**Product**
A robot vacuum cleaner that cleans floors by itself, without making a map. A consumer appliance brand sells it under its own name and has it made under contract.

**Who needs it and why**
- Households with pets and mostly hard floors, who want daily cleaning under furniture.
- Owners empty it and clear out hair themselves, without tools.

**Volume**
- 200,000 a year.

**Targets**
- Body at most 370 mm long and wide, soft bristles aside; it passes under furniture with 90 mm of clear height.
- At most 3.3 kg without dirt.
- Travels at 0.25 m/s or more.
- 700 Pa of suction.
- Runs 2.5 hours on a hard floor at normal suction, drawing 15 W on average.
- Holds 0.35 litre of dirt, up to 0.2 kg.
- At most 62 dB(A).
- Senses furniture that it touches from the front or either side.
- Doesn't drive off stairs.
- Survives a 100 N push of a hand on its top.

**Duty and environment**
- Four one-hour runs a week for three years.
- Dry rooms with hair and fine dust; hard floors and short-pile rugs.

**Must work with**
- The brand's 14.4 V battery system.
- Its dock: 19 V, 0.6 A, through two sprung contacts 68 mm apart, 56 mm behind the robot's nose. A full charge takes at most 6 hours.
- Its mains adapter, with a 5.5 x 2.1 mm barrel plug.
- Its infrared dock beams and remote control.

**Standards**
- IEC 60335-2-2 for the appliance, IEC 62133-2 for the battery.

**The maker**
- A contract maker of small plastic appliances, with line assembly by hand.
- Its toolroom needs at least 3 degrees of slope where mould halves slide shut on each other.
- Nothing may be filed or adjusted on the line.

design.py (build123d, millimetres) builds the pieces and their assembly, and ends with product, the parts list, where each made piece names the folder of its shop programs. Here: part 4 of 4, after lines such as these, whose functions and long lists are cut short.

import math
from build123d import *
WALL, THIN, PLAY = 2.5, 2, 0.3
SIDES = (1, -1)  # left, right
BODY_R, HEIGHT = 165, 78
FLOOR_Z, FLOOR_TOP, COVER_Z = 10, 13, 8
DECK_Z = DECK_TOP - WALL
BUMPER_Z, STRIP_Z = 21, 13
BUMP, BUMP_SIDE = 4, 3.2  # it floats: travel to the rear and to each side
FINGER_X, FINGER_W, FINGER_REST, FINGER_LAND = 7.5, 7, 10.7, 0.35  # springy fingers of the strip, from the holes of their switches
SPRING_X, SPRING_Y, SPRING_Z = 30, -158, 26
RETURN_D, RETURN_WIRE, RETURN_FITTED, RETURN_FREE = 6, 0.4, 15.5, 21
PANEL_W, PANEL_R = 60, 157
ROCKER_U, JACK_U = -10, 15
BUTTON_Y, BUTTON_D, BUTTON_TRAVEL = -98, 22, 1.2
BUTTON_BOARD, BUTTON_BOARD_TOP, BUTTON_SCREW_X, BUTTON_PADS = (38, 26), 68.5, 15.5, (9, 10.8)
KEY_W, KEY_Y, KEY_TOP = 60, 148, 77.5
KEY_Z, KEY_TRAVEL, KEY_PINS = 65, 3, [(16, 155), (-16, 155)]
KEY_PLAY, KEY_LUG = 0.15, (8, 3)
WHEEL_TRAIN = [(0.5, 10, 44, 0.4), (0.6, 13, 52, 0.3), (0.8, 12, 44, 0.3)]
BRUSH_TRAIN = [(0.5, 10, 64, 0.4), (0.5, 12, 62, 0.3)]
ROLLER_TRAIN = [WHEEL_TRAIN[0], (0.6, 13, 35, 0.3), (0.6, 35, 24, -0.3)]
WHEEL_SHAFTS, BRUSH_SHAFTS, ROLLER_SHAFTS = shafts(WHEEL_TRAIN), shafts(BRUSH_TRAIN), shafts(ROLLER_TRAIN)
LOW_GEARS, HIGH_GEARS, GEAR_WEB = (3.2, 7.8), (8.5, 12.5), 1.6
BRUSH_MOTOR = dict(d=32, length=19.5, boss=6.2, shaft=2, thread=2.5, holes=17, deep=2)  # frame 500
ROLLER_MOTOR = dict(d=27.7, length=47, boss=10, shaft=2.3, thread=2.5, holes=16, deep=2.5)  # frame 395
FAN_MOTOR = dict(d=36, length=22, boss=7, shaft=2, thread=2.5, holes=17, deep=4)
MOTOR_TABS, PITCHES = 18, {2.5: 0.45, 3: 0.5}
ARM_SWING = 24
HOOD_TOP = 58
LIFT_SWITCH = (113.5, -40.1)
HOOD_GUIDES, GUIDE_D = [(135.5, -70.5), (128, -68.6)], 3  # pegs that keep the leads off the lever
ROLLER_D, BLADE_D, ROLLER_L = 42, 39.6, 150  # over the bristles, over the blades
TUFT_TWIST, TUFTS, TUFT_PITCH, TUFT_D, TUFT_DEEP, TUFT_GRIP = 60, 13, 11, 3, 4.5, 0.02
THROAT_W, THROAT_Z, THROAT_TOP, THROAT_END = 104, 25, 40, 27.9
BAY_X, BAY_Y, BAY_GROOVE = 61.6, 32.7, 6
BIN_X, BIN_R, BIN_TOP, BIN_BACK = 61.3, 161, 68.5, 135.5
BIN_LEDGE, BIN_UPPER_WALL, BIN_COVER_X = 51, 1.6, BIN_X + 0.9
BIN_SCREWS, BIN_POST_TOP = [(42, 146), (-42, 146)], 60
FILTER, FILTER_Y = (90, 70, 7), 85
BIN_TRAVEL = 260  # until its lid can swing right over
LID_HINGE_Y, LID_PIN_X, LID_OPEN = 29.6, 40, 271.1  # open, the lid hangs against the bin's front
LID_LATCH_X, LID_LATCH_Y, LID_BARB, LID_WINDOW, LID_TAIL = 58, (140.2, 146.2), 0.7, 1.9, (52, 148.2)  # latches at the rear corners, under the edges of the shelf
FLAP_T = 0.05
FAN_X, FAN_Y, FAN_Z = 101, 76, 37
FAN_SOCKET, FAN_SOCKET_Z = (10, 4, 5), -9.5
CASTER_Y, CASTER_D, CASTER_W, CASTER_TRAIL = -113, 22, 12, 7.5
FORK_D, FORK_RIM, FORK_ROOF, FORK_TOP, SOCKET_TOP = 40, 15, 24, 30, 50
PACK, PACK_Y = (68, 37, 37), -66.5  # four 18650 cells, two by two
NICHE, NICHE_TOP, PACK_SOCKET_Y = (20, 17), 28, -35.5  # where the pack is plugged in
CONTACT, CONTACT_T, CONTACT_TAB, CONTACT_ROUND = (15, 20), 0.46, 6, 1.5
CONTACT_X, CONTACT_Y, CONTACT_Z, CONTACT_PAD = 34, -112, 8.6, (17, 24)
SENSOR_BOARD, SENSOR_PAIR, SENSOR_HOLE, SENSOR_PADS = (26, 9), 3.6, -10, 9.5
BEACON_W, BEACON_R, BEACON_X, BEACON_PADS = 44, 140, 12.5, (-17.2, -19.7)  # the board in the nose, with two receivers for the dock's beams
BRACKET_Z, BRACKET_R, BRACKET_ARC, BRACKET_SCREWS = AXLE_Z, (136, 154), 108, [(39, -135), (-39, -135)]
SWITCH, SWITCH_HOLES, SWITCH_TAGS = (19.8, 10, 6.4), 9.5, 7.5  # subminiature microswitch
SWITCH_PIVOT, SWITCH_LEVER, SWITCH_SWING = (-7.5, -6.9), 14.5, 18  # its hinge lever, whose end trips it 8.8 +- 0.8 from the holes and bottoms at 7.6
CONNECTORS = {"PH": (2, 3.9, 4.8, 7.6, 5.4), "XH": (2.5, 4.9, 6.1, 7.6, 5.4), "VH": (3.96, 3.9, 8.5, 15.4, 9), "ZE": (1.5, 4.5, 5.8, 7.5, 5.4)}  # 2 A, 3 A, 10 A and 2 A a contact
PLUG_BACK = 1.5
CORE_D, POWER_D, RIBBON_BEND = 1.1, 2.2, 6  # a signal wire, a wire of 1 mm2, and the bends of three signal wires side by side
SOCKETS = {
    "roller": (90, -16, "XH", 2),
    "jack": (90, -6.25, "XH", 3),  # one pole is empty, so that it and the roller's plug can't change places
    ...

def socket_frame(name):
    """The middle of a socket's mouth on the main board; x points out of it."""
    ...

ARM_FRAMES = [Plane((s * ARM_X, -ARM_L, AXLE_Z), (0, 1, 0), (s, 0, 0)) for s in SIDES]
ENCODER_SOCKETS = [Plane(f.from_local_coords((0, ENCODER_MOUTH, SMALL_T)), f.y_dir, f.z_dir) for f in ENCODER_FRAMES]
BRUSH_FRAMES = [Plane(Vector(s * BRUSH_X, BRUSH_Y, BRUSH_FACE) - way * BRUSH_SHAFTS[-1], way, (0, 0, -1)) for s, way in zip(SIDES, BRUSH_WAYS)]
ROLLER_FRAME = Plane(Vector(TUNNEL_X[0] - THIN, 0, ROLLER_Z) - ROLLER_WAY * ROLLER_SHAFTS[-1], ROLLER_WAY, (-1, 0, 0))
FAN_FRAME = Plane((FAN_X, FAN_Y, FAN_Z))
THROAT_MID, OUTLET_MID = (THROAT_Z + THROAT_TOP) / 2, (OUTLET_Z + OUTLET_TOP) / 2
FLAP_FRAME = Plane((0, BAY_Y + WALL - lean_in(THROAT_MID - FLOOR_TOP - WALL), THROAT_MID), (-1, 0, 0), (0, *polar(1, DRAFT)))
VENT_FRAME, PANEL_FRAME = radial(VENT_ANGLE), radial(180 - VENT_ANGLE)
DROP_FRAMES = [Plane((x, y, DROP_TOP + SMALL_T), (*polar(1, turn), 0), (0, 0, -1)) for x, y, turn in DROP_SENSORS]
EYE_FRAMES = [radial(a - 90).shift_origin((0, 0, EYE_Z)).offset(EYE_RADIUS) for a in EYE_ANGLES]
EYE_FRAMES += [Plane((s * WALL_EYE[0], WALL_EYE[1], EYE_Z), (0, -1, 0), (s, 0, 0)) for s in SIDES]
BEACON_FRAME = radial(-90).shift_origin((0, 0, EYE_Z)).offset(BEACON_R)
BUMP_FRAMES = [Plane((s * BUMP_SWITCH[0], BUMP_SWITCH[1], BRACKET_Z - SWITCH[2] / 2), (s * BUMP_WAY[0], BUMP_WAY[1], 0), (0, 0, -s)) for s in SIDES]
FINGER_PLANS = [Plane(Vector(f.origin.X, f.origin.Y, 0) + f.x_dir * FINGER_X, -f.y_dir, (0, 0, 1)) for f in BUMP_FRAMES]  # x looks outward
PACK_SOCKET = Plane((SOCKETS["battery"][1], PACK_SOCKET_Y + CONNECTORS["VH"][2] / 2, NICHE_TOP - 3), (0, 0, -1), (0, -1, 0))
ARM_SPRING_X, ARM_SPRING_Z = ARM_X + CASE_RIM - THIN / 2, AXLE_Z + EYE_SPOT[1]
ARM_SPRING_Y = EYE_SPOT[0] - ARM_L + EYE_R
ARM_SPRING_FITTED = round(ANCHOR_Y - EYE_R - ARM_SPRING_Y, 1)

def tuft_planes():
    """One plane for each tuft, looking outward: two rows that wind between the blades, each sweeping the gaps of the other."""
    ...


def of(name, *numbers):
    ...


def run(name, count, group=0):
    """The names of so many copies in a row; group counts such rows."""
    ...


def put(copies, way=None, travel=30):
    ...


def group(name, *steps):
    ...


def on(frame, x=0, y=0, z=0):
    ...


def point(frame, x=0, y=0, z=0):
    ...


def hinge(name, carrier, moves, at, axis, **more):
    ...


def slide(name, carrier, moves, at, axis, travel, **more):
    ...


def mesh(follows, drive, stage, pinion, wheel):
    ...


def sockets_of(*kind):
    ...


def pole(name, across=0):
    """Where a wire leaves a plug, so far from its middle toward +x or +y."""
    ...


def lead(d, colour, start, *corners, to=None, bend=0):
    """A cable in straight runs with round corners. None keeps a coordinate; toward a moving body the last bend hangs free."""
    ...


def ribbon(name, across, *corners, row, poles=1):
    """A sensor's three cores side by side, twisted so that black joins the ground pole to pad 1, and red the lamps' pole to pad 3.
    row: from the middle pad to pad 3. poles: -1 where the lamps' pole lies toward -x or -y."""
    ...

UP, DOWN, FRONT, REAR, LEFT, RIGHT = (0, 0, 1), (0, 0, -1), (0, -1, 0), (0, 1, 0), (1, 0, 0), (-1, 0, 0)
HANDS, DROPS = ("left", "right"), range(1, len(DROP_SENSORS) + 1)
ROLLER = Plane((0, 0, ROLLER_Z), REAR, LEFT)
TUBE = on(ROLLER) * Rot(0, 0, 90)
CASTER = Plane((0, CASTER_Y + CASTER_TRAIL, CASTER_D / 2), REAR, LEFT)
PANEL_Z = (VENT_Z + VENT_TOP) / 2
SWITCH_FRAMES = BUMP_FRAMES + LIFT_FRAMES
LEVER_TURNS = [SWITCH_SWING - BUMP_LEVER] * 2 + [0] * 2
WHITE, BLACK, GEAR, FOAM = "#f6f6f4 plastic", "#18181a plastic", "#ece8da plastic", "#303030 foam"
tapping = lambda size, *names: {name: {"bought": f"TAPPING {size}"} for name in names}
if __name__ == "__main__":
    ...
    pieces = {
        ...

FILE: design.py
        "Lid pin": {"bought": "ISO2338 2x14"},
        "Roller pin": {"bought": "ISO2338 3x12"},
        "Caster clip": {"bought": "DIN6799 3.2"},
        "Wheel motor screw": {"bought": "ISO7045 M3x4"},  # both sizes have a locking patch, which is not drawn
        "Motor screw": {"bought": "ISO7045 M2.5x4"},
        **tapping("2.2x6.5", "Button board screw", "Arm screw", "Brush case screw", "Roller case screw"),
        **tapping("2.2x9.5", "Strip screw", "Drop sensor screw", "Bin screw"),
        **tapping("2.2x13", "Switch screw"),
        **tapping("2.6x8", "Bracket screw", "Housing screw", "Brush drive screw", "Roller housing screw", "Battery cover screw", "Bottom cover screw", "Main board screw"),
        **tapping("2.6x13", "Fan screw"),
        **tapping("2.9x9.5", "Shell screw"),

        **tapping("2.9x32", "Counterweight screw"),
    }

    bodies = {
        "chassis": ["Chassis-1"],
        "bumper": ["Bumper-1", "Infrared window-1", "Bumper strip-1", *run("Strip screw", 4)],
        "button": ["Button-1"],
        "start switch": ["Start switch plunger-1"],
        "caster": ["Caster fork-1", "Caster stem-1", "Caster clip-1", "Caster pin-1"],
        "caster wheel": ["Caster wheel-1"],
        "roller": ["Roller gear-1", "Hub bearing inner ring-1", "Lid bearing inner ring-1", "Roller tube-1", "Roller idle end-1", "Roller drive end-1", "Roller pin-1", *run("Roller blade", 2), *run("Felt washer", 2), *run("Roller tuft", 2 * TUFTS)],
        "roller idler": ["Idler gear-1"],
        "roller first gear": ["First gear-3"],
        "roller rotor": ["Roller motor rotor-1", "Roller pinion-1"],
        "fan": ["Fan motor rotor-1", "Impeller hub-1", "Impeller-1", "Impeller shroud-1"],
        "bin": ["Bin-1", "Bin cover-1", "Filter frame-1", "Foam filter-1", "Pleated filter-1", "Inlet flap-1", "Bin seal-1", *run("Lid pin", 2), *run("Bin screw", 2), *of("Return spring", 3, 4)],
        "bin lid": ["Bin lid-1", "Bin seal-2"],
        "key": ["Release key-1"],
    }
    joints = [
        slide("bumper", "chassis", "bumper", [0, -BODY_R, BUMPER_Z], REAR, BUMP),  # it also floats BUMP_SIDE to each side, where it trips that side's switch alone
        slide("button", "chassis", "button", [0, BUTTON_Y, HEIGHT], DOWN, BUTTON_TRAVEL, range=[-PLAY, BUTTON_TRAVEL]),
        slide("start switch", "chassis", "start switch", [0, BUTTON_Y, BUTTON_BOARD_TOP], DOWN, BUTTON_TRAVEL),  # it closes after 1, and its rubber plunger gives the rest
        hinge("caster", "chassis", "caster", [0, CASTER_Y, FORK_TOP], UP),
        hinge("caster wheel", "caster", "caster wheel", point(CASTER), LEFT),
        hinge("roller", "chassis", "roller", point(ROLLER), LEFT),
        *[hinge(name, "chassis", name, point(ROLLER_FRAME, x, 0, LOW_GEARS[1]), LEFT) for name, x in zip(("roller rotor", "roller first gear", "roller idler"), ROLLER_SHAFTS)],
        hinge("fan", "chassis", "fan", point(FAN_FRAME), UP),
        slide("bin", "chassis", "bin", [0, FILTER_Y, FLOOR_TOP], REAR, BIN_TRAVEL, comes_out=True, after={"key": KEY_TRAVEL}),
        slide("key", "bin", "key", [0, KEY_PINS[0][1], KEY_TOP], DOWN, KEY_TRAVEL),
        hinge("bin lid", "bin", "bin lid", [0, LID_HINGE_Y, BIN_TOP], LEFT, range=[0, LID_OPEN], after={"key": KEY_TRAVEL, "bin": BIN_TRAVEL, "left latch": 7, "right latch": 7}, holds_by="hand", lifted=True),
    ]
    couples = [
        mesh("roller idler", "roller", ROLLER_TRAIN[2], "Idler gear-1", "Roller gear-1"),
        mesh("roller first gear", "roller idler", ROLLER_TRAIN[1], "First gear-3", "Idler gear-1"),
        mesh("roller rotor", "roller first gear", ROLLER_TRAIN[0], "Roller pinion-1", "First gear-3"),
    ]
    drives = [
        {"joint": "roller", "by": ["Roller motor-1", "Roller motor rotor-1"], "rated": 0.04, "peak": 0.15, "speed": 6900, "brake": False},
        {"joint": "fan", "by": ["Fan motor-1", "Fan motor rotor-1"], "rated": 0.005, "peak": 0.01, "speed": 84000, "brake": False},
    ]
    stops = [
        *[{"joint": "bumper", "at": at, "between": ["Bumper strip-1", "Chassis-1"]} for at in (0, BUMP)],
        {"joint": "button", "at": -PLAY, "between": ["Button-1", "Top plate-1"]},
        {"joint": "button", "at": BUTTON_TRAVEL, "between": ["Button-1", "Upper shell-1"]},
        {"joint": "key", "at": 0, "between": ["Release key-1", "Bin cover-1"]},
        {"joint": "key", "at": KEY_TRAVEL, "between": ["Release key-1", "Bin-1"]},
        {"joint": "bin", "at": 0, "between": ["Bin-1", "Chassis-1"]},
        *[{"joint": "bin lid", "at": at, "between": ["Bin lid-1", "Bin-1"]} for at in (0, LID_OPEN)],
    ]
    limbs = [
        {"name": "flap", "of": "Inlet flap-1", "box": [[-BIN_X, BAY_Y, FLOOR_TOP], [BIN_X, BAY_Y + 5, THROAT_TOP]], "at": point(FLAP_FRAME, 0, THROAT_TOP - THROAT_MID, FLAP_T / 2), "axis": list(LEFT), "range": [0, 70]},
        *[{"name": f"{hand} latch", "of": "Bin lid-1", "box": [[s * LID_LATCH_X - 2, LID_LATCH_Y[0] - 0.2, BIN_LEDGE], [s * LID_LATCH_X + 2, LID_LATCH_Y[1] + 0.2, BIN_TOP]],
           "at": [s * (LID_LATCH_X + 0.9), sum(LID_LATCH_Y) / 2, BIN_TOP], "axis": [0, -s, 0], "range": [0, 7]} for hand, s in zip(HANDS, SIDES)],
    ]
    joins = [
        ["Top plate-1", "Upper shell-1", "glue"],  # by double-sided tape
        ["Start switch-1", "Button board-1", "solder"],
        ["Vent grille-1", "Upper shell-1", "weld"],
        ["Switch panel-1", "Upper shell-1", "weld"],
        ["Rocker switch-1", "Switch panel-1", "snap"],
        ["Infrared window-1", "Bumper-1", "glue"],
        *[[f"Drop sensor lens-{n}", f"Drop sensor housing-{n}", "glue"] for n in DROPS],
        *[[f"Charging plate-{n}", "Chassis-1", "stake"] for n in (1, 2)],  # the tabs are folded over, not upset
        ["Roller pinion-1", "Roller motor rotor-1", "press"],
        *[[pin, "Roller gear case-1", "press"] for pin in (*of("Gear pin", 5, 6), "Hub bearing outer ring-1")],
        ["Lid bearing outer ring-1", "Roller gear lid-1", "press"],
        *[[f"{name} bearing inner ring-1", "Roller gear-1", "press"] for name in ("Hub", "Lid")],
        *[[tuft, "Roller tube-1", "press"] for tuft in run("Roller tuft", 2 * TUFTS)],
        *[[end, "Roller tube-1", "glue"] for end in ("Roller idle end-1", "Roller drive end-1")],
        ["Roller idle end-1", "Roller pin-1", "overmould"],
        ["Felt washer-1", "Roller idle end-1", "glue"],
        ["Felt washer-2", "Roller drive end-1", "glue"],
        ["Throat gasket-1", "Roller housing-1", "glue"],
        ["Roller guard-1", "Chassis-1", "snap"],
        ["Scraper-1", "Roller guard-1", "glue"],
        ["Bin seal-1", "Filter frame-1", "glue"],
        ["Bin seal-2", "Bin lid-1", "glue"],
        ["Bin seal-1", "Bin-1", "press"],  # by its squeezed foam, under the pegs of the latched lid; a hand lifts it out
        *[[pin, "Bin-1", "glue"] for pin in run("Lid pin", 2)],  # cured by light through the clear lugs, which a press fit would craze
        ["Inlet flap-1", "Bin-1", "glue"],
        ["Impeller-1", "Impeller hub-1", "overmould"],
        ["Impeller hub-1", "Fan motor rotor-1", "glue"],  # retaining compound, which spares the ball bearings
        ["Impeller shroud-1", "Impeller-1", "weld"],
        ["Fan cover-1", "Fan volute-1", "weld"],
        ["Fan gasket-1", "Fan cover-1", "glue"],
        ["Caster stem-1", "Caster fork-1", "press"],
        ["Caster pin-1", "Caster fork-1", "press"],
        ["Caster clip-1", "Caster stem-1", "snap"],
        ["Battery pad-1", "Chassis-1", "glue"],
        ["Battery socket-1", "Chassis-1", "snap"],
        ["Battery plug-1", "Battery socket-1", "press"],  # this and all other plugs hold by their contacts and a friction lock
    ]
    followers = [{"joint": "start switch", "between": ["Start switch plunger-1", "Button-1"], "toward": -1}]
    springs, units, sockets, plugs = [], [], [], {}
    for series, poles in sorted({row[2:] for row in SOCKETS.values()}):
        socket, plug = f"Socket {series}{poles}", f"Plug {series}{poles}"
        pieces[socket] = {"bought": f"JST {series} side-entry header, {poles} poles", "material": "PA66", "finish": GEAR}
        pieces[plug] = {"bought": f"JST {series} keyed crimp housing with contacts, {poles} poles", "material": "PA66", "finish": GEAR}
        for n, name in enumerate(sockets_of(series, poles), 1):
            joins += [[f"{socket}-{n}", "Main board-1", "solder"], [f"{plug}-{n}", f"{socket}-{n}", "press"]]
            sockets.append(f"{socket}-{n}")
            plugs[name] = put(f"{plug}-{n}", socket_frame(name).x_dir, CONNECTORS[series][4] + 3)
    pieces |= {"Encoder socket": pieces["Socket PH5"] | {"bought": "JST PH surface-mount side-entry header, 5 poles"}, "Encoder plug": pieces["Plug PH5"], "Battery plug": pieces["Plug VH3"]}
    for k, (hand, s) in enumerate(zip(HANDS, SIDES)):
        n, arm, brush = k + 1, ARM_FRAMES[k], BRUSH_FRAMES[k]
        case, hood, out, inward = f"Gear arm {hand}-1", f"Wheel housing {hand}-1", (s, 0, 0), (-s, 0, 0)
        bodies |= {
            f"{hand} arm": [case, f"Arm lid-{n}", f"Wheel motor-{n}", f"Encoder board-{n}", f"Encoder socket-{n}", f"Encoder plug-{n}", f"Bearing outer ring-{n}", *run("Arm screw", 3, k), *run("Wheel motor screw", 2, k), *run("Gear pin", 2, k)],
            f"{hand} wheel": [f"Wheel-{n}", f"Tyre-{n}", f"Axle-{n}", f"Axle gear-{n}", f"Bearing inner ring-{n}"],
            f"{hand} second gear": [f"Second gear-{n}"],
            f"{hand} first gear": [f"First gear-{n}"],
            f"{hand} rotor": [f"Wheel motor rotor-{n}", f"Pinion-{n}", f"Encoder magnet-{n}"],
            f"{hand} brush": [f"Brush shaft-{n}", f"Side brush hub-{n}", *run("Side brush tuft", 2, k)],
            f"{hand} brush gear": [f"Brush gear-{n}"],
            f"{hand} brush rotor": [f"Brush motor rotor-{n}", f"Pinion-{n + 2}"],
            f"{hand} bump switch": [f"Microswitch lever-{n}"],
            f"{hand} lift switch": [f"Microswitch lever-{n + 2}"],
        }
        joints += [
            hinge(f"{hand} arm", "chassis", f"{hand} arm", point(arm), LEFT, range=[-ARM_SWING, 0], lifted=True),
            *[hinge(f"{hand} {name}", f"{hand} arm", f"{hand} {name}", point(arm, x), LEFT) for name, x in zip(("rotor", "first gear", "second gear", "wheel"), WHEEL_SHAFTS)],
            *[hinge(f"{hand} {name}", "chassis", f"{hand} {name}", point(brush, x, 0, LOW_GEARS[1]), UP) for name, x in zip(("brush rotor", "brush gear", "brush"), BRUSH_SHAFTS)],
            *[hinge(f"{hand} {name}", "chassis", f"{hand} {name}", point(f, *SWITCH_PIVOT), f.z_dir, range=[round(-turn, 1), round(SWITCH_SWING - turn, 1)])
              for name, f, turn in zip(("bump switch", "lift switch"), SWITCH_FRAMES[k::2], LEVER_TURNS[k::2])],
        ]
        couples += [
            mesh(f"{hand} second gear", f"{hand} wheel", WHEEL_TRAIN[2], f"Second gear-{n}", f"Axle gear-{n}"),
            mesh(f"{hand} first gear", f"{hand} second gear", WHEEL_TRAIN[1], f"First gear-{n}", f"Second gear-{n}"),
            mesh(f"{hand} rotor", f"{hand} first gear", WHEEL_TRAIN[0], f"Pinion-{n}", f"First gear-{n}"),
            mesh(f"{hand} brush gear", f"{hand} brush", BRUSH_TRAIN[1], f"Brush gear-{n}", f"Brush shaft-{n}"),
            mesh(f"{hand} brush rotor", f"{hand} brush gear", BRUSH_TRAIN[0], f"Pinion-{n + 2}", f"Brush gear-{n}"),
        ]
        drives += [
            {"joint": f"{hand} wheel", "by": [f"Wheel motor-{n}", f"Wheel motor rotor-{n}"], "rated": 0.1, "peak": 0.35, "speed": 500, "brake": False},
            {"joint": f"{hand} brush", "by": [f"Brush motor-{n}", f"Brush motor rotor-{n}"], "rated": 0.03, "peak": 0.1, "speed": 1000, "brake": False},
        ]
        stops += [{"joint": f"{hand} arm", "at": at, "between": [case, hood]} for at in (-ARM_SWING, 0)]
        x, y, z = root = point(FINGER_PLANS[k], FINGER_REST + 0.4, 0, STRIP_Z + WALL)
        limbs.append({"name": f"{hand} finger", "of": "Bumper strip-1", "box": [[x - 3.7, y - 2.7, z], [x + 3.7, y + 2.7, BRACKET_Z]], "at": root, "axis": [round(v, 4) for v in FINGER_PLANS[k].y_dir], "range": [0, 4]})
        followers += [
            {"joint": f"{hand} finger", "between": [f"{hand} finger", f"Microswitch-{n}"], "toward": -1},
            {"joint": f"{hand} bump switch", "between": [f"Microswitch lever-{n}", f"{hand} finger"], "toward": -1},
            {"joint": f"{hand} lift switch", "between": [f"Microswitch lever-{n + 2}", case], "toward": -1},
        ]
        springs += [
            {"copy": f"Arm spring-{n}", "from": [f"{hand} arm", [s * ARM_SPRING_X, ARM_SPRING_Y, ARM_SPRING_Z]], "to": ["chassis", [s * ARM_SPRING_X, ARM_SPRING_Y + ARM_SPRING_FITTED, ARM_SPRING_Z]]},
            {"copy": f"Return spring-{n}", "from": ["bumper", [s * SPRING_X, SPRING_Y, SPRING_Z]], "to": ["chassis", [s * SPRING_X, SPRING_Y + RETURN_FITTED, SPRING_Z]]},
            {"copy": f"Return spring-{n + 2}", "from": ["bin", [*KEY_PINS[k], BIN_POST_TOP]], "to": ["key", [*KEY_PINS[k], BIN_POST_TOP + RETURN_FITTED]]},
        ]
        joins += [
            [f"Pinion-{n}", f"Wheel motor rotor-{n}", "press"],
            [f"Encoder magnet-{n}", f"Wheel motor rotor-{n}", "glue"],
            *[[copy, f"Encoder board-{n}", "solder"] for copy in (f"Wheel motor-{n}", f"Encoder socket-{n}")],
            [f"Encoder plug-{n}", f"Encoder socket-{n}", "press"],
            *[[pin, case, "press"] for pin in (*run("Gear pin", 2, k), f"Bearing outer ring-{n}")],
            [f"Bearing inner ring-{n}", f"Axle-{n}", "press"],
            [f"Wheel-{n}", f"Axle-{n}", "press"],
            [f"Tyre-{n}", f"Wheel-{n}", "overmould"],
            [f"Pinion-{n + 2}", f"Brush motor rotor-{n}", "press"],
            [f"Gear pin-{n + 6}", f"Brush gear case-{n}", "press"],
            *[[f"Side brush hub-{n}", tuft, "overmould"] for tuft in run("Side brush tuft", 2, k)],
            [f"Side brush hub-{n}", f"Brush shaft-{n}", "snap"],
        ]
        units += [
            group(f"{hand} encoder", put(f"Encoder board-{n}"), put(f"Encoder socket-{n}", inward, 10)),
            group(f"{hand} motor", put([f"Wheel motor-{n}", f"Wheel motor rotor-{n}"]), put(f"Pinion-{n}", out, 10), put(f"@{hand} encoder", inward, 12), put(f"Encoder magnet-{n}", inward, 8)),
            group(f"{hand} wheel", put(f"Wheel-{n}"), put(f"Tyre-{n}", out)),
            group(f"{hand} arm", put(case), put([f"Bearing outer ring-{n}", f"Bearing inner ring-{n}"], out), put(f"@{hand} motor", inward, 35), put(run("Wheel motor screw", 2, k), out),
                  put(run("Gear pin", 2, k), out), put(f"Axle-{n}", out), put(f"@{hand} wheel", inward), put(f"First gear-{n}", out), put(f"Axle gear-{n}", out), put(f"Second gear-{n}", out),
                  put(f"Arm lid-{n}", out), put(run("Arm screw", 3, k), out)),
            group(f"{hand} housing", put(hood), put([f"Microswitch-{n + 2}", f"Microswitch lever-{n + 2}"], UP), put(run("Switch screw", 2, k + 2), UP), put(f"Sensor board-{n + 9}", UP)),
            group(f"{hand} brush motor", put([f"Brush motor-{n}", f"Brush motor rotor-{n}"]), put(f"Pinion-{n + 2}", DOWN, 10)),
            group(f"{hand} brush drive", put(f"Brush gear case-{n}"), put(f"@{hand} brush motor", UP), put(run("Motor screw", 2, k), DOWN), put(f"Gear pin-{n + 6}", DOWN),
                  put(f"Brush gear-{n}", DOWN), put(f"Brush shaft-{n}", DOWN), put(f"Brush gear lid-{n}", DOWN), put(run("Brush case screw", 2, k), DOWN)),
            group(f"{hand} brush", put(run("Side brush tuft", 2, k)), put(f"Side brush hub-{n}", UP)),
        ]
    SHELL_PLUGS = ("jack", "rocker", "button")
    both = lambda name: [f"@{hand} {name}" for hand in HANDS]
    order = [
        *units,
        *[group(f"drop sensor {n}", put(f"Drop sensor housing-{n}"), put(f"Drop sensor lens-{n}", DOWN, 5)) for n in DROPS],
        group("caster", put("Caster fork-1"), put("Caster stem-1", DOWN, 50), put("Caster wheel-1", DOWN), put("Caster pin-1", RIGHT)),
        group("roller motor", put(["Roller motor-1", "Roller motor rotor-1"]), put("Roller pinion-1", RIGHT, 10)),
        group("roller lid", put("Roller gear lid-1"), put(["Lid bearing outer ring-1", "Lid bearing inner ring-1"], LEFT, 10)),
        group("roller drive", put("Roller gear case-1"), put(["Hub bearing outer ring-1", "Hub bearing inner ring-1"], RIGHT), put("@roller motor", LEFT), put(run("Motor screw", 2, 2), RIGHT),
              put(of("Gear pin", 5, 6), RIGHT), put("First gear-3", RIGHT), put("Roller gear-1", RIGHT), put("Idler gear-1", RIGHT), put("@roller lid", RIGHT), put(run("Roller case screw", 2), RIGHT)),
        group("roller head", put("Roller housing-1"), put("@roller drive", RIGHT, 50), put(run("Roller case screw", 2, 1), LEFT, 10), put("Throat gasket-1", REAR, 10)),
        group("impeller", put("Impeller hub-1"), put("Impeller-1", UP), put("Impeller shroud-1", UP)),
        group("fan", put("Fan volute-1"), put(["Fan motor-1", "Fan motor rotor-1"], DOWN), put(run("Motor screw", 2, 3), UP), put("@impeller", UP),
              put("Fan cover-1", UP), put("Fan gasket-1", RIGHT, 10), put(run("Fan grommet", 3), DOWN, 10), put(run("Grommet sleeve", 3), UP)),
        group("bracket", put("Sensor bracket-1"), *[put([f"Microswitch-{n}", f"Microswitch lever-{n}"], DOWN) for n in (1, 2)], put(run("Switch screw", 4), DOWN), put([*of("Sensor board", 6, 7, 8, 9), "Beacon board-1"], UP)),
        group("button board", put("Button board-1"), put(["Start switch-1", "Start switch plunger-1"], UP, 10)),
        group("panel", put("Switch panel-1"), put("Rocker switch-1", PANEL_FRAME.z_dir), put("Charging socket-1", PANEL_FRAME.z_dir), put("Socket nut-1", -PANEL_FRAME.z_dir, 15)),
        group("shell", put("Upper shell-1"), put("Vent grille-1", -VENT_FRAME.z_dir, 15), put("@panel", -PANEL_FRAME.z_dir, 20), put("@button board", DOWN), put(run("Button board screw", 2), DOWN)),
        group("bumper", put("Bumper-1"), put("Infrared window-1", FRONT, 60)),
        group("idle end", put("Roller pin-1"), put("Roller idle end-1", RIGHT)),
        group("roller", put("Roller tube-1"), *[put(tuft, (TUBE * on(plane)).z_axis.direction, 15) for tuft, plane in zip(run("Roller tuft", 2 * TUFTS), tuft_planes())],
              put(run("Roller blade", 2), LEFT, ROLLER_L), put("@idle end", LEFT), put("Roller drive end-1", RIGHT),
              put("Felt washer-1", LEFT), put("Felt washer-2", RIGHT), put("Bearing cap-1", LEFT)),
        group("guard", put("Roller guard-1"), put("Scraper-1", FRONT, 10)),
        group("main board", put("Main board-1"), put(sockets, UP, 10)),
        group("filter", put("Filter frame-1"), put("Bin seal-1", UP), put("Foam filter-1", UP), put("Pleated filter-1", UP)),
        group("bin lid", put("Bin lid-1"), put("Bin seal-2", DOWN)),
        group("bin back", put("Bin cover-1"), {"put": ["Release key-1"], "path": [[0, KEY_LUG[1] + 0.1, 0], [0, 0, 30]]}),
        group("bin", put("Bin-1"), {"put": ["Inlet flap-1"], "path": [[0, 10, 0], [0, 0, 60]]}, put("@filter", UP), put("@bin lid", UP), put("Lid pin-1", LEFT), put("Lid pin-2", RIGHT),
              put(of("Return spring", 3, 4), UP), put("@bin back", UP, 60), put(run("Bin screw", 2), DOWN, 60)),
        put("Chassis-1"),
        put(run("Charging plate", 2), DOWN, 10),
        put("Battery socket-1", UP, 60),
        put("@caster", DOWN, 50),
        put("Caster clip-1", RIGHT, 10),
        put("Counterweight-1", UP, 45),
        put(run("Counterweight screw", 2), UP, 45),
        *[put(f"@drop sensor {n}", UP, 70) for n in DROPS],
        put(of("Sensor board", *DROPS), UP, 70),
        put(of("Drop sensor screw", *DROPS), UP, 70),
        *[put(unit, UP, 70) for unit in both("brush drive")],
        put(run("Brush drive screw", 4), UP, 60),
        *[put(unit, UP, 80) for unit in both("arm") + both("housing")],
        put(run("Housing screw", 6), UP, 45),
        put(run("Arm spring", 2), UP),
        put("@roller head", UP, 70),
        put(run("Roller housing screw", 4), DOWN),
        put("@fan", UP, 70),
        put(run("Fan screw", 3), UP, 45),
        put("@bracket", UP, 50),
        put(run("Bracket screw", 2), UP, 45),
        put("@main board", UP),
        put(run("Main board screw", 4), UP),
        *[step for name, step in plugs.items() if name not in SHELL_PLUGS],
        *[put(f"Encoder plug-{n}", f.x_dir, 10) for n, f in enumerate(ENCODER_SOCKETS, 1)],
        put("@bin", REAR, 140),
        *[plugs[name] for name in SHELL_PLUGS],  # their leads hang from the shell, which is held over the chassis; their spare loops are not drawn
        put("@shell", UP, 60),
        put(run("Shell screw", 6), DOWN, 70),
        put(run("Return spring", 2), FRONT),
        put("@bumper", FRONT, 180),
        put("Bumper strip-1", DOWN),
        put(run("Strip screw", 4), DOWN),
        put("Button-1", UP),
        put("Top plate-1", UP),
        put("Bottom cover-1", DOWN),
        put(run("Bottom cover screw", 6), DOWN),
        put("Battery pad-1", DOWN, 55),
        put("Battery-1", DOWN, 55),
        put("Battery plug-1", DOWN),
        put("Battery cover-1", DOWN),
        put(run("Battery cover screw", 2), DOWN),
        {"put": ["@roller"], "path": [[7.2, 0, 0], [0, 0, -45]]},
        put("@guard", DOWN),
        *[put(unit, DOWN) for unit in both("brush")],
    ]

    # Supply rails
    #   DOCK   19 V, 0.6 A from the charging plates or the barrel socket, through a diode each and a fuse, to the charger
    #   BAT    14.4 V from the pack, by 10 A plugs and 1 mm2 wires through an 8 A fuse; 7.5 A at most, with every motor stalled.
    #          The charger chip holds 0.6 A and 16.8 V by itself and watches the thermistor; the controller reads BAT ahead of the rocker
    #   MOTOR  BAT behind the rocker switch, which cuts all drives; the brushed motors get 12 V at most by pulse width
    #   3V3    0.25 A from a step-down converter, which MOTOR and DOCK feed through a diode each, for controller, sensors, encoders and buzzer
    # Drivers and inputs, each with the socket of its cable; every contact takes one wire, and every plug belongs to one unit
    #   wheel motors, 1.2 A stall: an H-bridge each, limited to 1.5 A, through which the controller holds both wheels together to 0.4 N m; Hall encoders: inputs; "left wheel", "right wheel"
    #   roller motor, 3 A stall: an H-bridge that limits it to 2.75 A, behind a 1.1 A resettable fuse; "roller"
    #   brush motors, 0.6 A: a MOSFET, flywheel diode and shunt each; "left brush", "right brush"
    #   fan, 0.7 A, with its own driver: supply, speed output and tachometer input; "fan"
    #   five drop sensors on analogue inputs, read with the lamps on and off: "nose drop", "left drop", "right drop", "left side drop", "right side drop"
    #   five obstacle and two wall sensors, through an analogue switch: "beacon", "left eyes", "right eyes", "left housing", "right housing"
    #   on digital inputs: the two receivers for the dock, "beacon"; bumper switches, with the eyes; lift switches, with the wall sensors
    #   start button, its lamp and the remote's receiver: "button"
    RED, DARK, YELLOW = "red", "black", "yellow"
    VH = CONNECTORS["VH"][0]
    THREE = ((-VH, POWER_D, DARK), (0, CORE_D, YELLOW), (VH, POWER_D, RED))
    FIVE = list(zip((-4, -2, 0, 2, 4), (RED, DARK, YELLOW, "green", "white")))
    tab = lambda frame, motor, s: point(frame, s * MOTOR_TABS / 2, 0, -motor["length"] - 3.2)
    panel = lambda u, r: point(PANEL_FRAME, u, PANEL_Z, r)
    wire_pads = lambda frame, back=0, x=SENSOR_PADS: point(frame, x, 0, -back)
    row = lambda frame: frame.y_dir * 2
    tag_y, plate_y, plate_z = SWITCH[1] / 2, CONTACT_Y - CONTACT[1] / 2 + 1.5, FLOOR_TOP + CONTACT_T
    cables = [
        *[lead(d, colour, pole("battery", x), (None, PACK_SOCKET_Y, None), (None, None, PACK_SOCKET.origin.Z + CONNECTORS["VH"][3])) for x, d, colour in THREE],
        *[lead(d, colour, (PACK_SOCKET.origin.X + x, PACK_SOCKET_Y, PACK_SOCKET.origin.Z - PLUG_BACK), (None, None, 15), (None, PACK_Y + PACK[1] / 2 - 2.5, None)) for x, d, colour in THREE],
        lead(1.4, RED, pole("roller", -1.25), (None, tab(ROLLER_FRAME, ROLLER_MOTOR, -1)[1], None), tab(ROLLER_FRAME, ROLLER_MOTOR, -1)),
        lead(1.4, DARK, pole("roller", 1.25), (None, tab(ROLLER_FRAME, ROLLER_MOTOR, 1)[1], None), (-21, None, tab(ROLLER_FRAME, ROLLER_MOTOR, 1)[2]), tab(ROLLER_FRAME, ROLLER_MOTOR, 1)),
        *[lead(d, colour, pole(name, x), (None, 4 + 3 * n, None), (-90 + 3 * n, None, None), (None, 44 + 2 * n, 50), panel(u, 124), panel(u, r))
          for n, (name, x, d, colour, u, r) in enumerate((("jack", 0, 1.6, DARK, JACK_U + 2, PANEL_R - 13), ("jack", CONNECTORS["XH"][0], 1.6, RED, JACK_U - 2, PANEL_R - 13),
                                                          ("rocker", -VH / 2, POWER_D, RED, ROCKER_U + 3.5, PANEL_R - 17.1), ("rocker", VH / 2, POWER_D, RED, ROCKER_U - 3.5, PANEL_R - 17.1)))],
        lead(2.6, DARK, pole("fan"), (None, 10, None), (88, None, None), (None, 33, None), (None, None, FAN_Z + FAN_SOCKET_Z), (FAN_X, 45, None), (None, FAN_Y - FAN_MOTOR["d"] / 2 - FAN_SOCKET[1], None)),
        # a loop long enough to lift the shell and reach the plug
        *[lead(CORE_D, colour, pole("button", -x * CONNECTORS["ZE"][0] / CONNECTORS["PH"][0]), (None, -40, None), (None, -20, 62.8), (None, None, DECK_Z - 0.65), (None, -52, None), (BUTTON_PADS[0] - x, -80, BUTTON_BOARD_TOP + CORE_D / 2), (None, BUTTON_Y + BUTTON_PADS[1], None))
          for x, colour in FIVE],
        *[lead(1.3, colour, pole("plates", s), (None, -127, None), (None, None, 50), (s * 27, None, 36), (s * CONTACT_X, plate_y, plate_z)) for s, colour in ((-1, RED), (1, DARK))],
        *[core for across, x in zip((3, -3), BEACON_PADS) for core in ribbon("beacon", across, (None, -127, None), wire_pads(BEACON_FRAME, 7.8, x), wire_pads(BEACON_FRAME, 0, x), row=row(BEACON_FRAME))],
        *ribbon("nose drop", 0, (None, -130, None), (None, -133, 46), wire_pads(DROP_FRAMES[4], 7.5), wire_pads(DROP_FRAMES[4]), row=row(DROP_FRAMES[4])),
    ]
    for k, (hand, s, colour) in enumerate(zip(HANDS, SIDES, ("blue", "orange"))):
        near, far, wall = EYE_FRAMES[k], EYE_FRAMES[2 + k], wire_pads(EYE_FRAMES[4 + k], CORE_D / 2)
        corner, side, bump = DROP_FRAMES[k], DROP_FRAMES[2 + k], BUMP_FRAMES[k]
        inner, outer = (tab(BRUSH_FRAMES[k], BRUSH_MOTOR, end) for end in (-1, 1))
        encoder = lambda y, out=0: point(ENCODER_SOCKETS[k], PLUG_BACK + out, y, CONNECTORS["PH"][2] / 2)
        lift_y, lift_z = LIFT_SWITCH[1] + tag_y, HOOD_TOP + SWITCH[2] / 2
        gate = [s * sum(x for x, _ in HOOD_GUIDES) / 2, sum(y for _, y in HOOD_GUIDES) / 2]
        cables += [
            *[lead(CORE_D, colour if y == -4 else core, pole(f"{hand} wheel", s * y), (s * 72, None, None), encoder(y, 12), encoder(y), to=f"{hand} arm") for y, core in FIVE],
            lead(CORE_D, YELLOW, pole(f"{hand} housing", 3), (s * 68, None, None), (s * 76, None, 67), (s * 99.5, None, None), (None, lift_y, lift_z), (s * (LIFT_SWITCH[0] - SWITCH_TAGS - 0.3), None, None)),
            lead(CORE_D, DARK, pole(f"{hand} housing", 5), (s * 68, None, None), (s * 76, None, 67), (s * 97.3, None, None), (None, lift_y + 2.5, None), (s * 107, None, None), (s * LIFT_SWITCH[0], lift_y, lift_z + 1)),
            lead(CORE_D, RED, pole(f"{hand} brush", 1), (s * 80, None, None), (None, None, outer[2] - 1), (None, outer[1], None), (outer[0], None, None)),
            lead(CORE_D, DARK, pole(f"{hand} brush", -1), (s * 74, None, None), (None, None, inner[2] - 1.5), (s * 62, -100, None), (inner[0], inner[1], None)),
            *ribbon(f"{hand} housing", -3, (s * 118, None, None), (*gate, None), (s * 142, -55, None), (wall[0], wall[1], None), wall, row=Vector(0, 1.2, -2 * s)),
            *ribbon(f"{hand} side drop", 0, (s * 98, None, None), (s * 122, -81, 67.5), (*gate, None), (s * 138.7, -60, None), (None, -14, None), wire_pads(side, 45.3), wire_pads(side), row=row(side), poles=s),
            *ribbon(f"{hand} drop", 0, (None, -120, None), (s * 62, -119, 58), wire_pads(corner, 24), wire_pads(corner), row=row(corner)),
            *[lead(CORE_D, core, pole(f"{hand} eyes", s * x), (None, y, None), (s * (x + 39), y + 1.5, 42), (None, None, bump.origin.Z), point(bump, tag, tag_y + 6), point(bump, tag, tag_y))
              for x, y, tag, core in ((-7, -131.5, SWITCH_TAGS, YELLOW), (-5, -128.5, -SWITCH_TAGS, DARK))],
            *ribbon(f"{hand} eyes", -s, (None, -130, None), *[(48, None, 60)] * (s > 0), wire_pads(near, (11, 7)[k]), wire_pads(near), row=row(near), poles=s),
            *ribbon(f"{hand} eyes", 5 * s, (None, -123, None), (s * 50, -124, 68), (s * 84, -112, 66), wire_pads(far, 12), wire_pads(far), row=row(far), poles=s),
        ]

    product = {
        "name": "Floor vacuum robot",
        "yearly": 200000,
        "pieces": pieces,
        "bodies": bodies,
        "joins": joins,
        "joints": joints,
        "stops": stops,
        "couples": couples,
        "followers": followers,
        "springs": springs,
        "limbs": limbs,
        "bends": [[lip, "Bin-1"] for lip in ("Throat gasket-1", "Fan gasket-1")],
        "drives": drives,
        "cables": cables,
        "rolls": {"along": list(FRONT), "wheels": [["left wheel", "Tyre-1"], ["right wheel", "Tyre-2"], ["caster wheel", "Caster wheel-1"]]},
        "tools": [{"on": "Bin-1", "at": [0, FILTER_Y, THROAT_MID], "payload_kg": 0.2}],
        "order": order,
        "show": [
            {"move": {"button": BUTTON_TRAVEL}, "seconds": 0.3},
            {"move": {"button": 0}, "seconds": 0.3},
            {"move": {"roll": 400, "left brush": -900, "right brush": 900, "roller": 2160, "fan": 3600}, "seconds": 2.4, "steady": True},
            {"move": {"bumper": BUMP}, "seconds": 0.3},
            {"move": {"bumper": 0, "roll": 200, "left brush": -1440, "right brush": 1440, "roller": 3240, "fan": 5400}, "seconds": 1.4, "steady": True},
            {"move": {"key": KEY_TRAVEL}, "seconds": 0.3},
            {"move": {"bin": 12}, "seconds": 0.3},
            {"move": {"key": 0, "bin": 70}, "seconds": 0.8},
        ],
        # Watts and hours are for normal suction on a hard floor: fan 5, roller 4.5, wheels 3, side brushes 1.6, logic 0.9 W. The hours hold until the pack has lost 13% of its charge. With every motor at its rating it takes 29 W for 1.5 h.
        "spec": {"size": [2 * BODY_R, None, HEIGHT], "grams": 2900, "volts": 14.4, "watts": 15, "run_hours": 2.5,
                 "flows": [{"of": "air", "bar": 0.007, "in": [0, 16, FLOOR_Z], "out": point(VENT_FRAME, 0, PANEL_Z, BODY_R - 1.5), "open": {"flap": 70}, "bore": 2.5}]},
    }
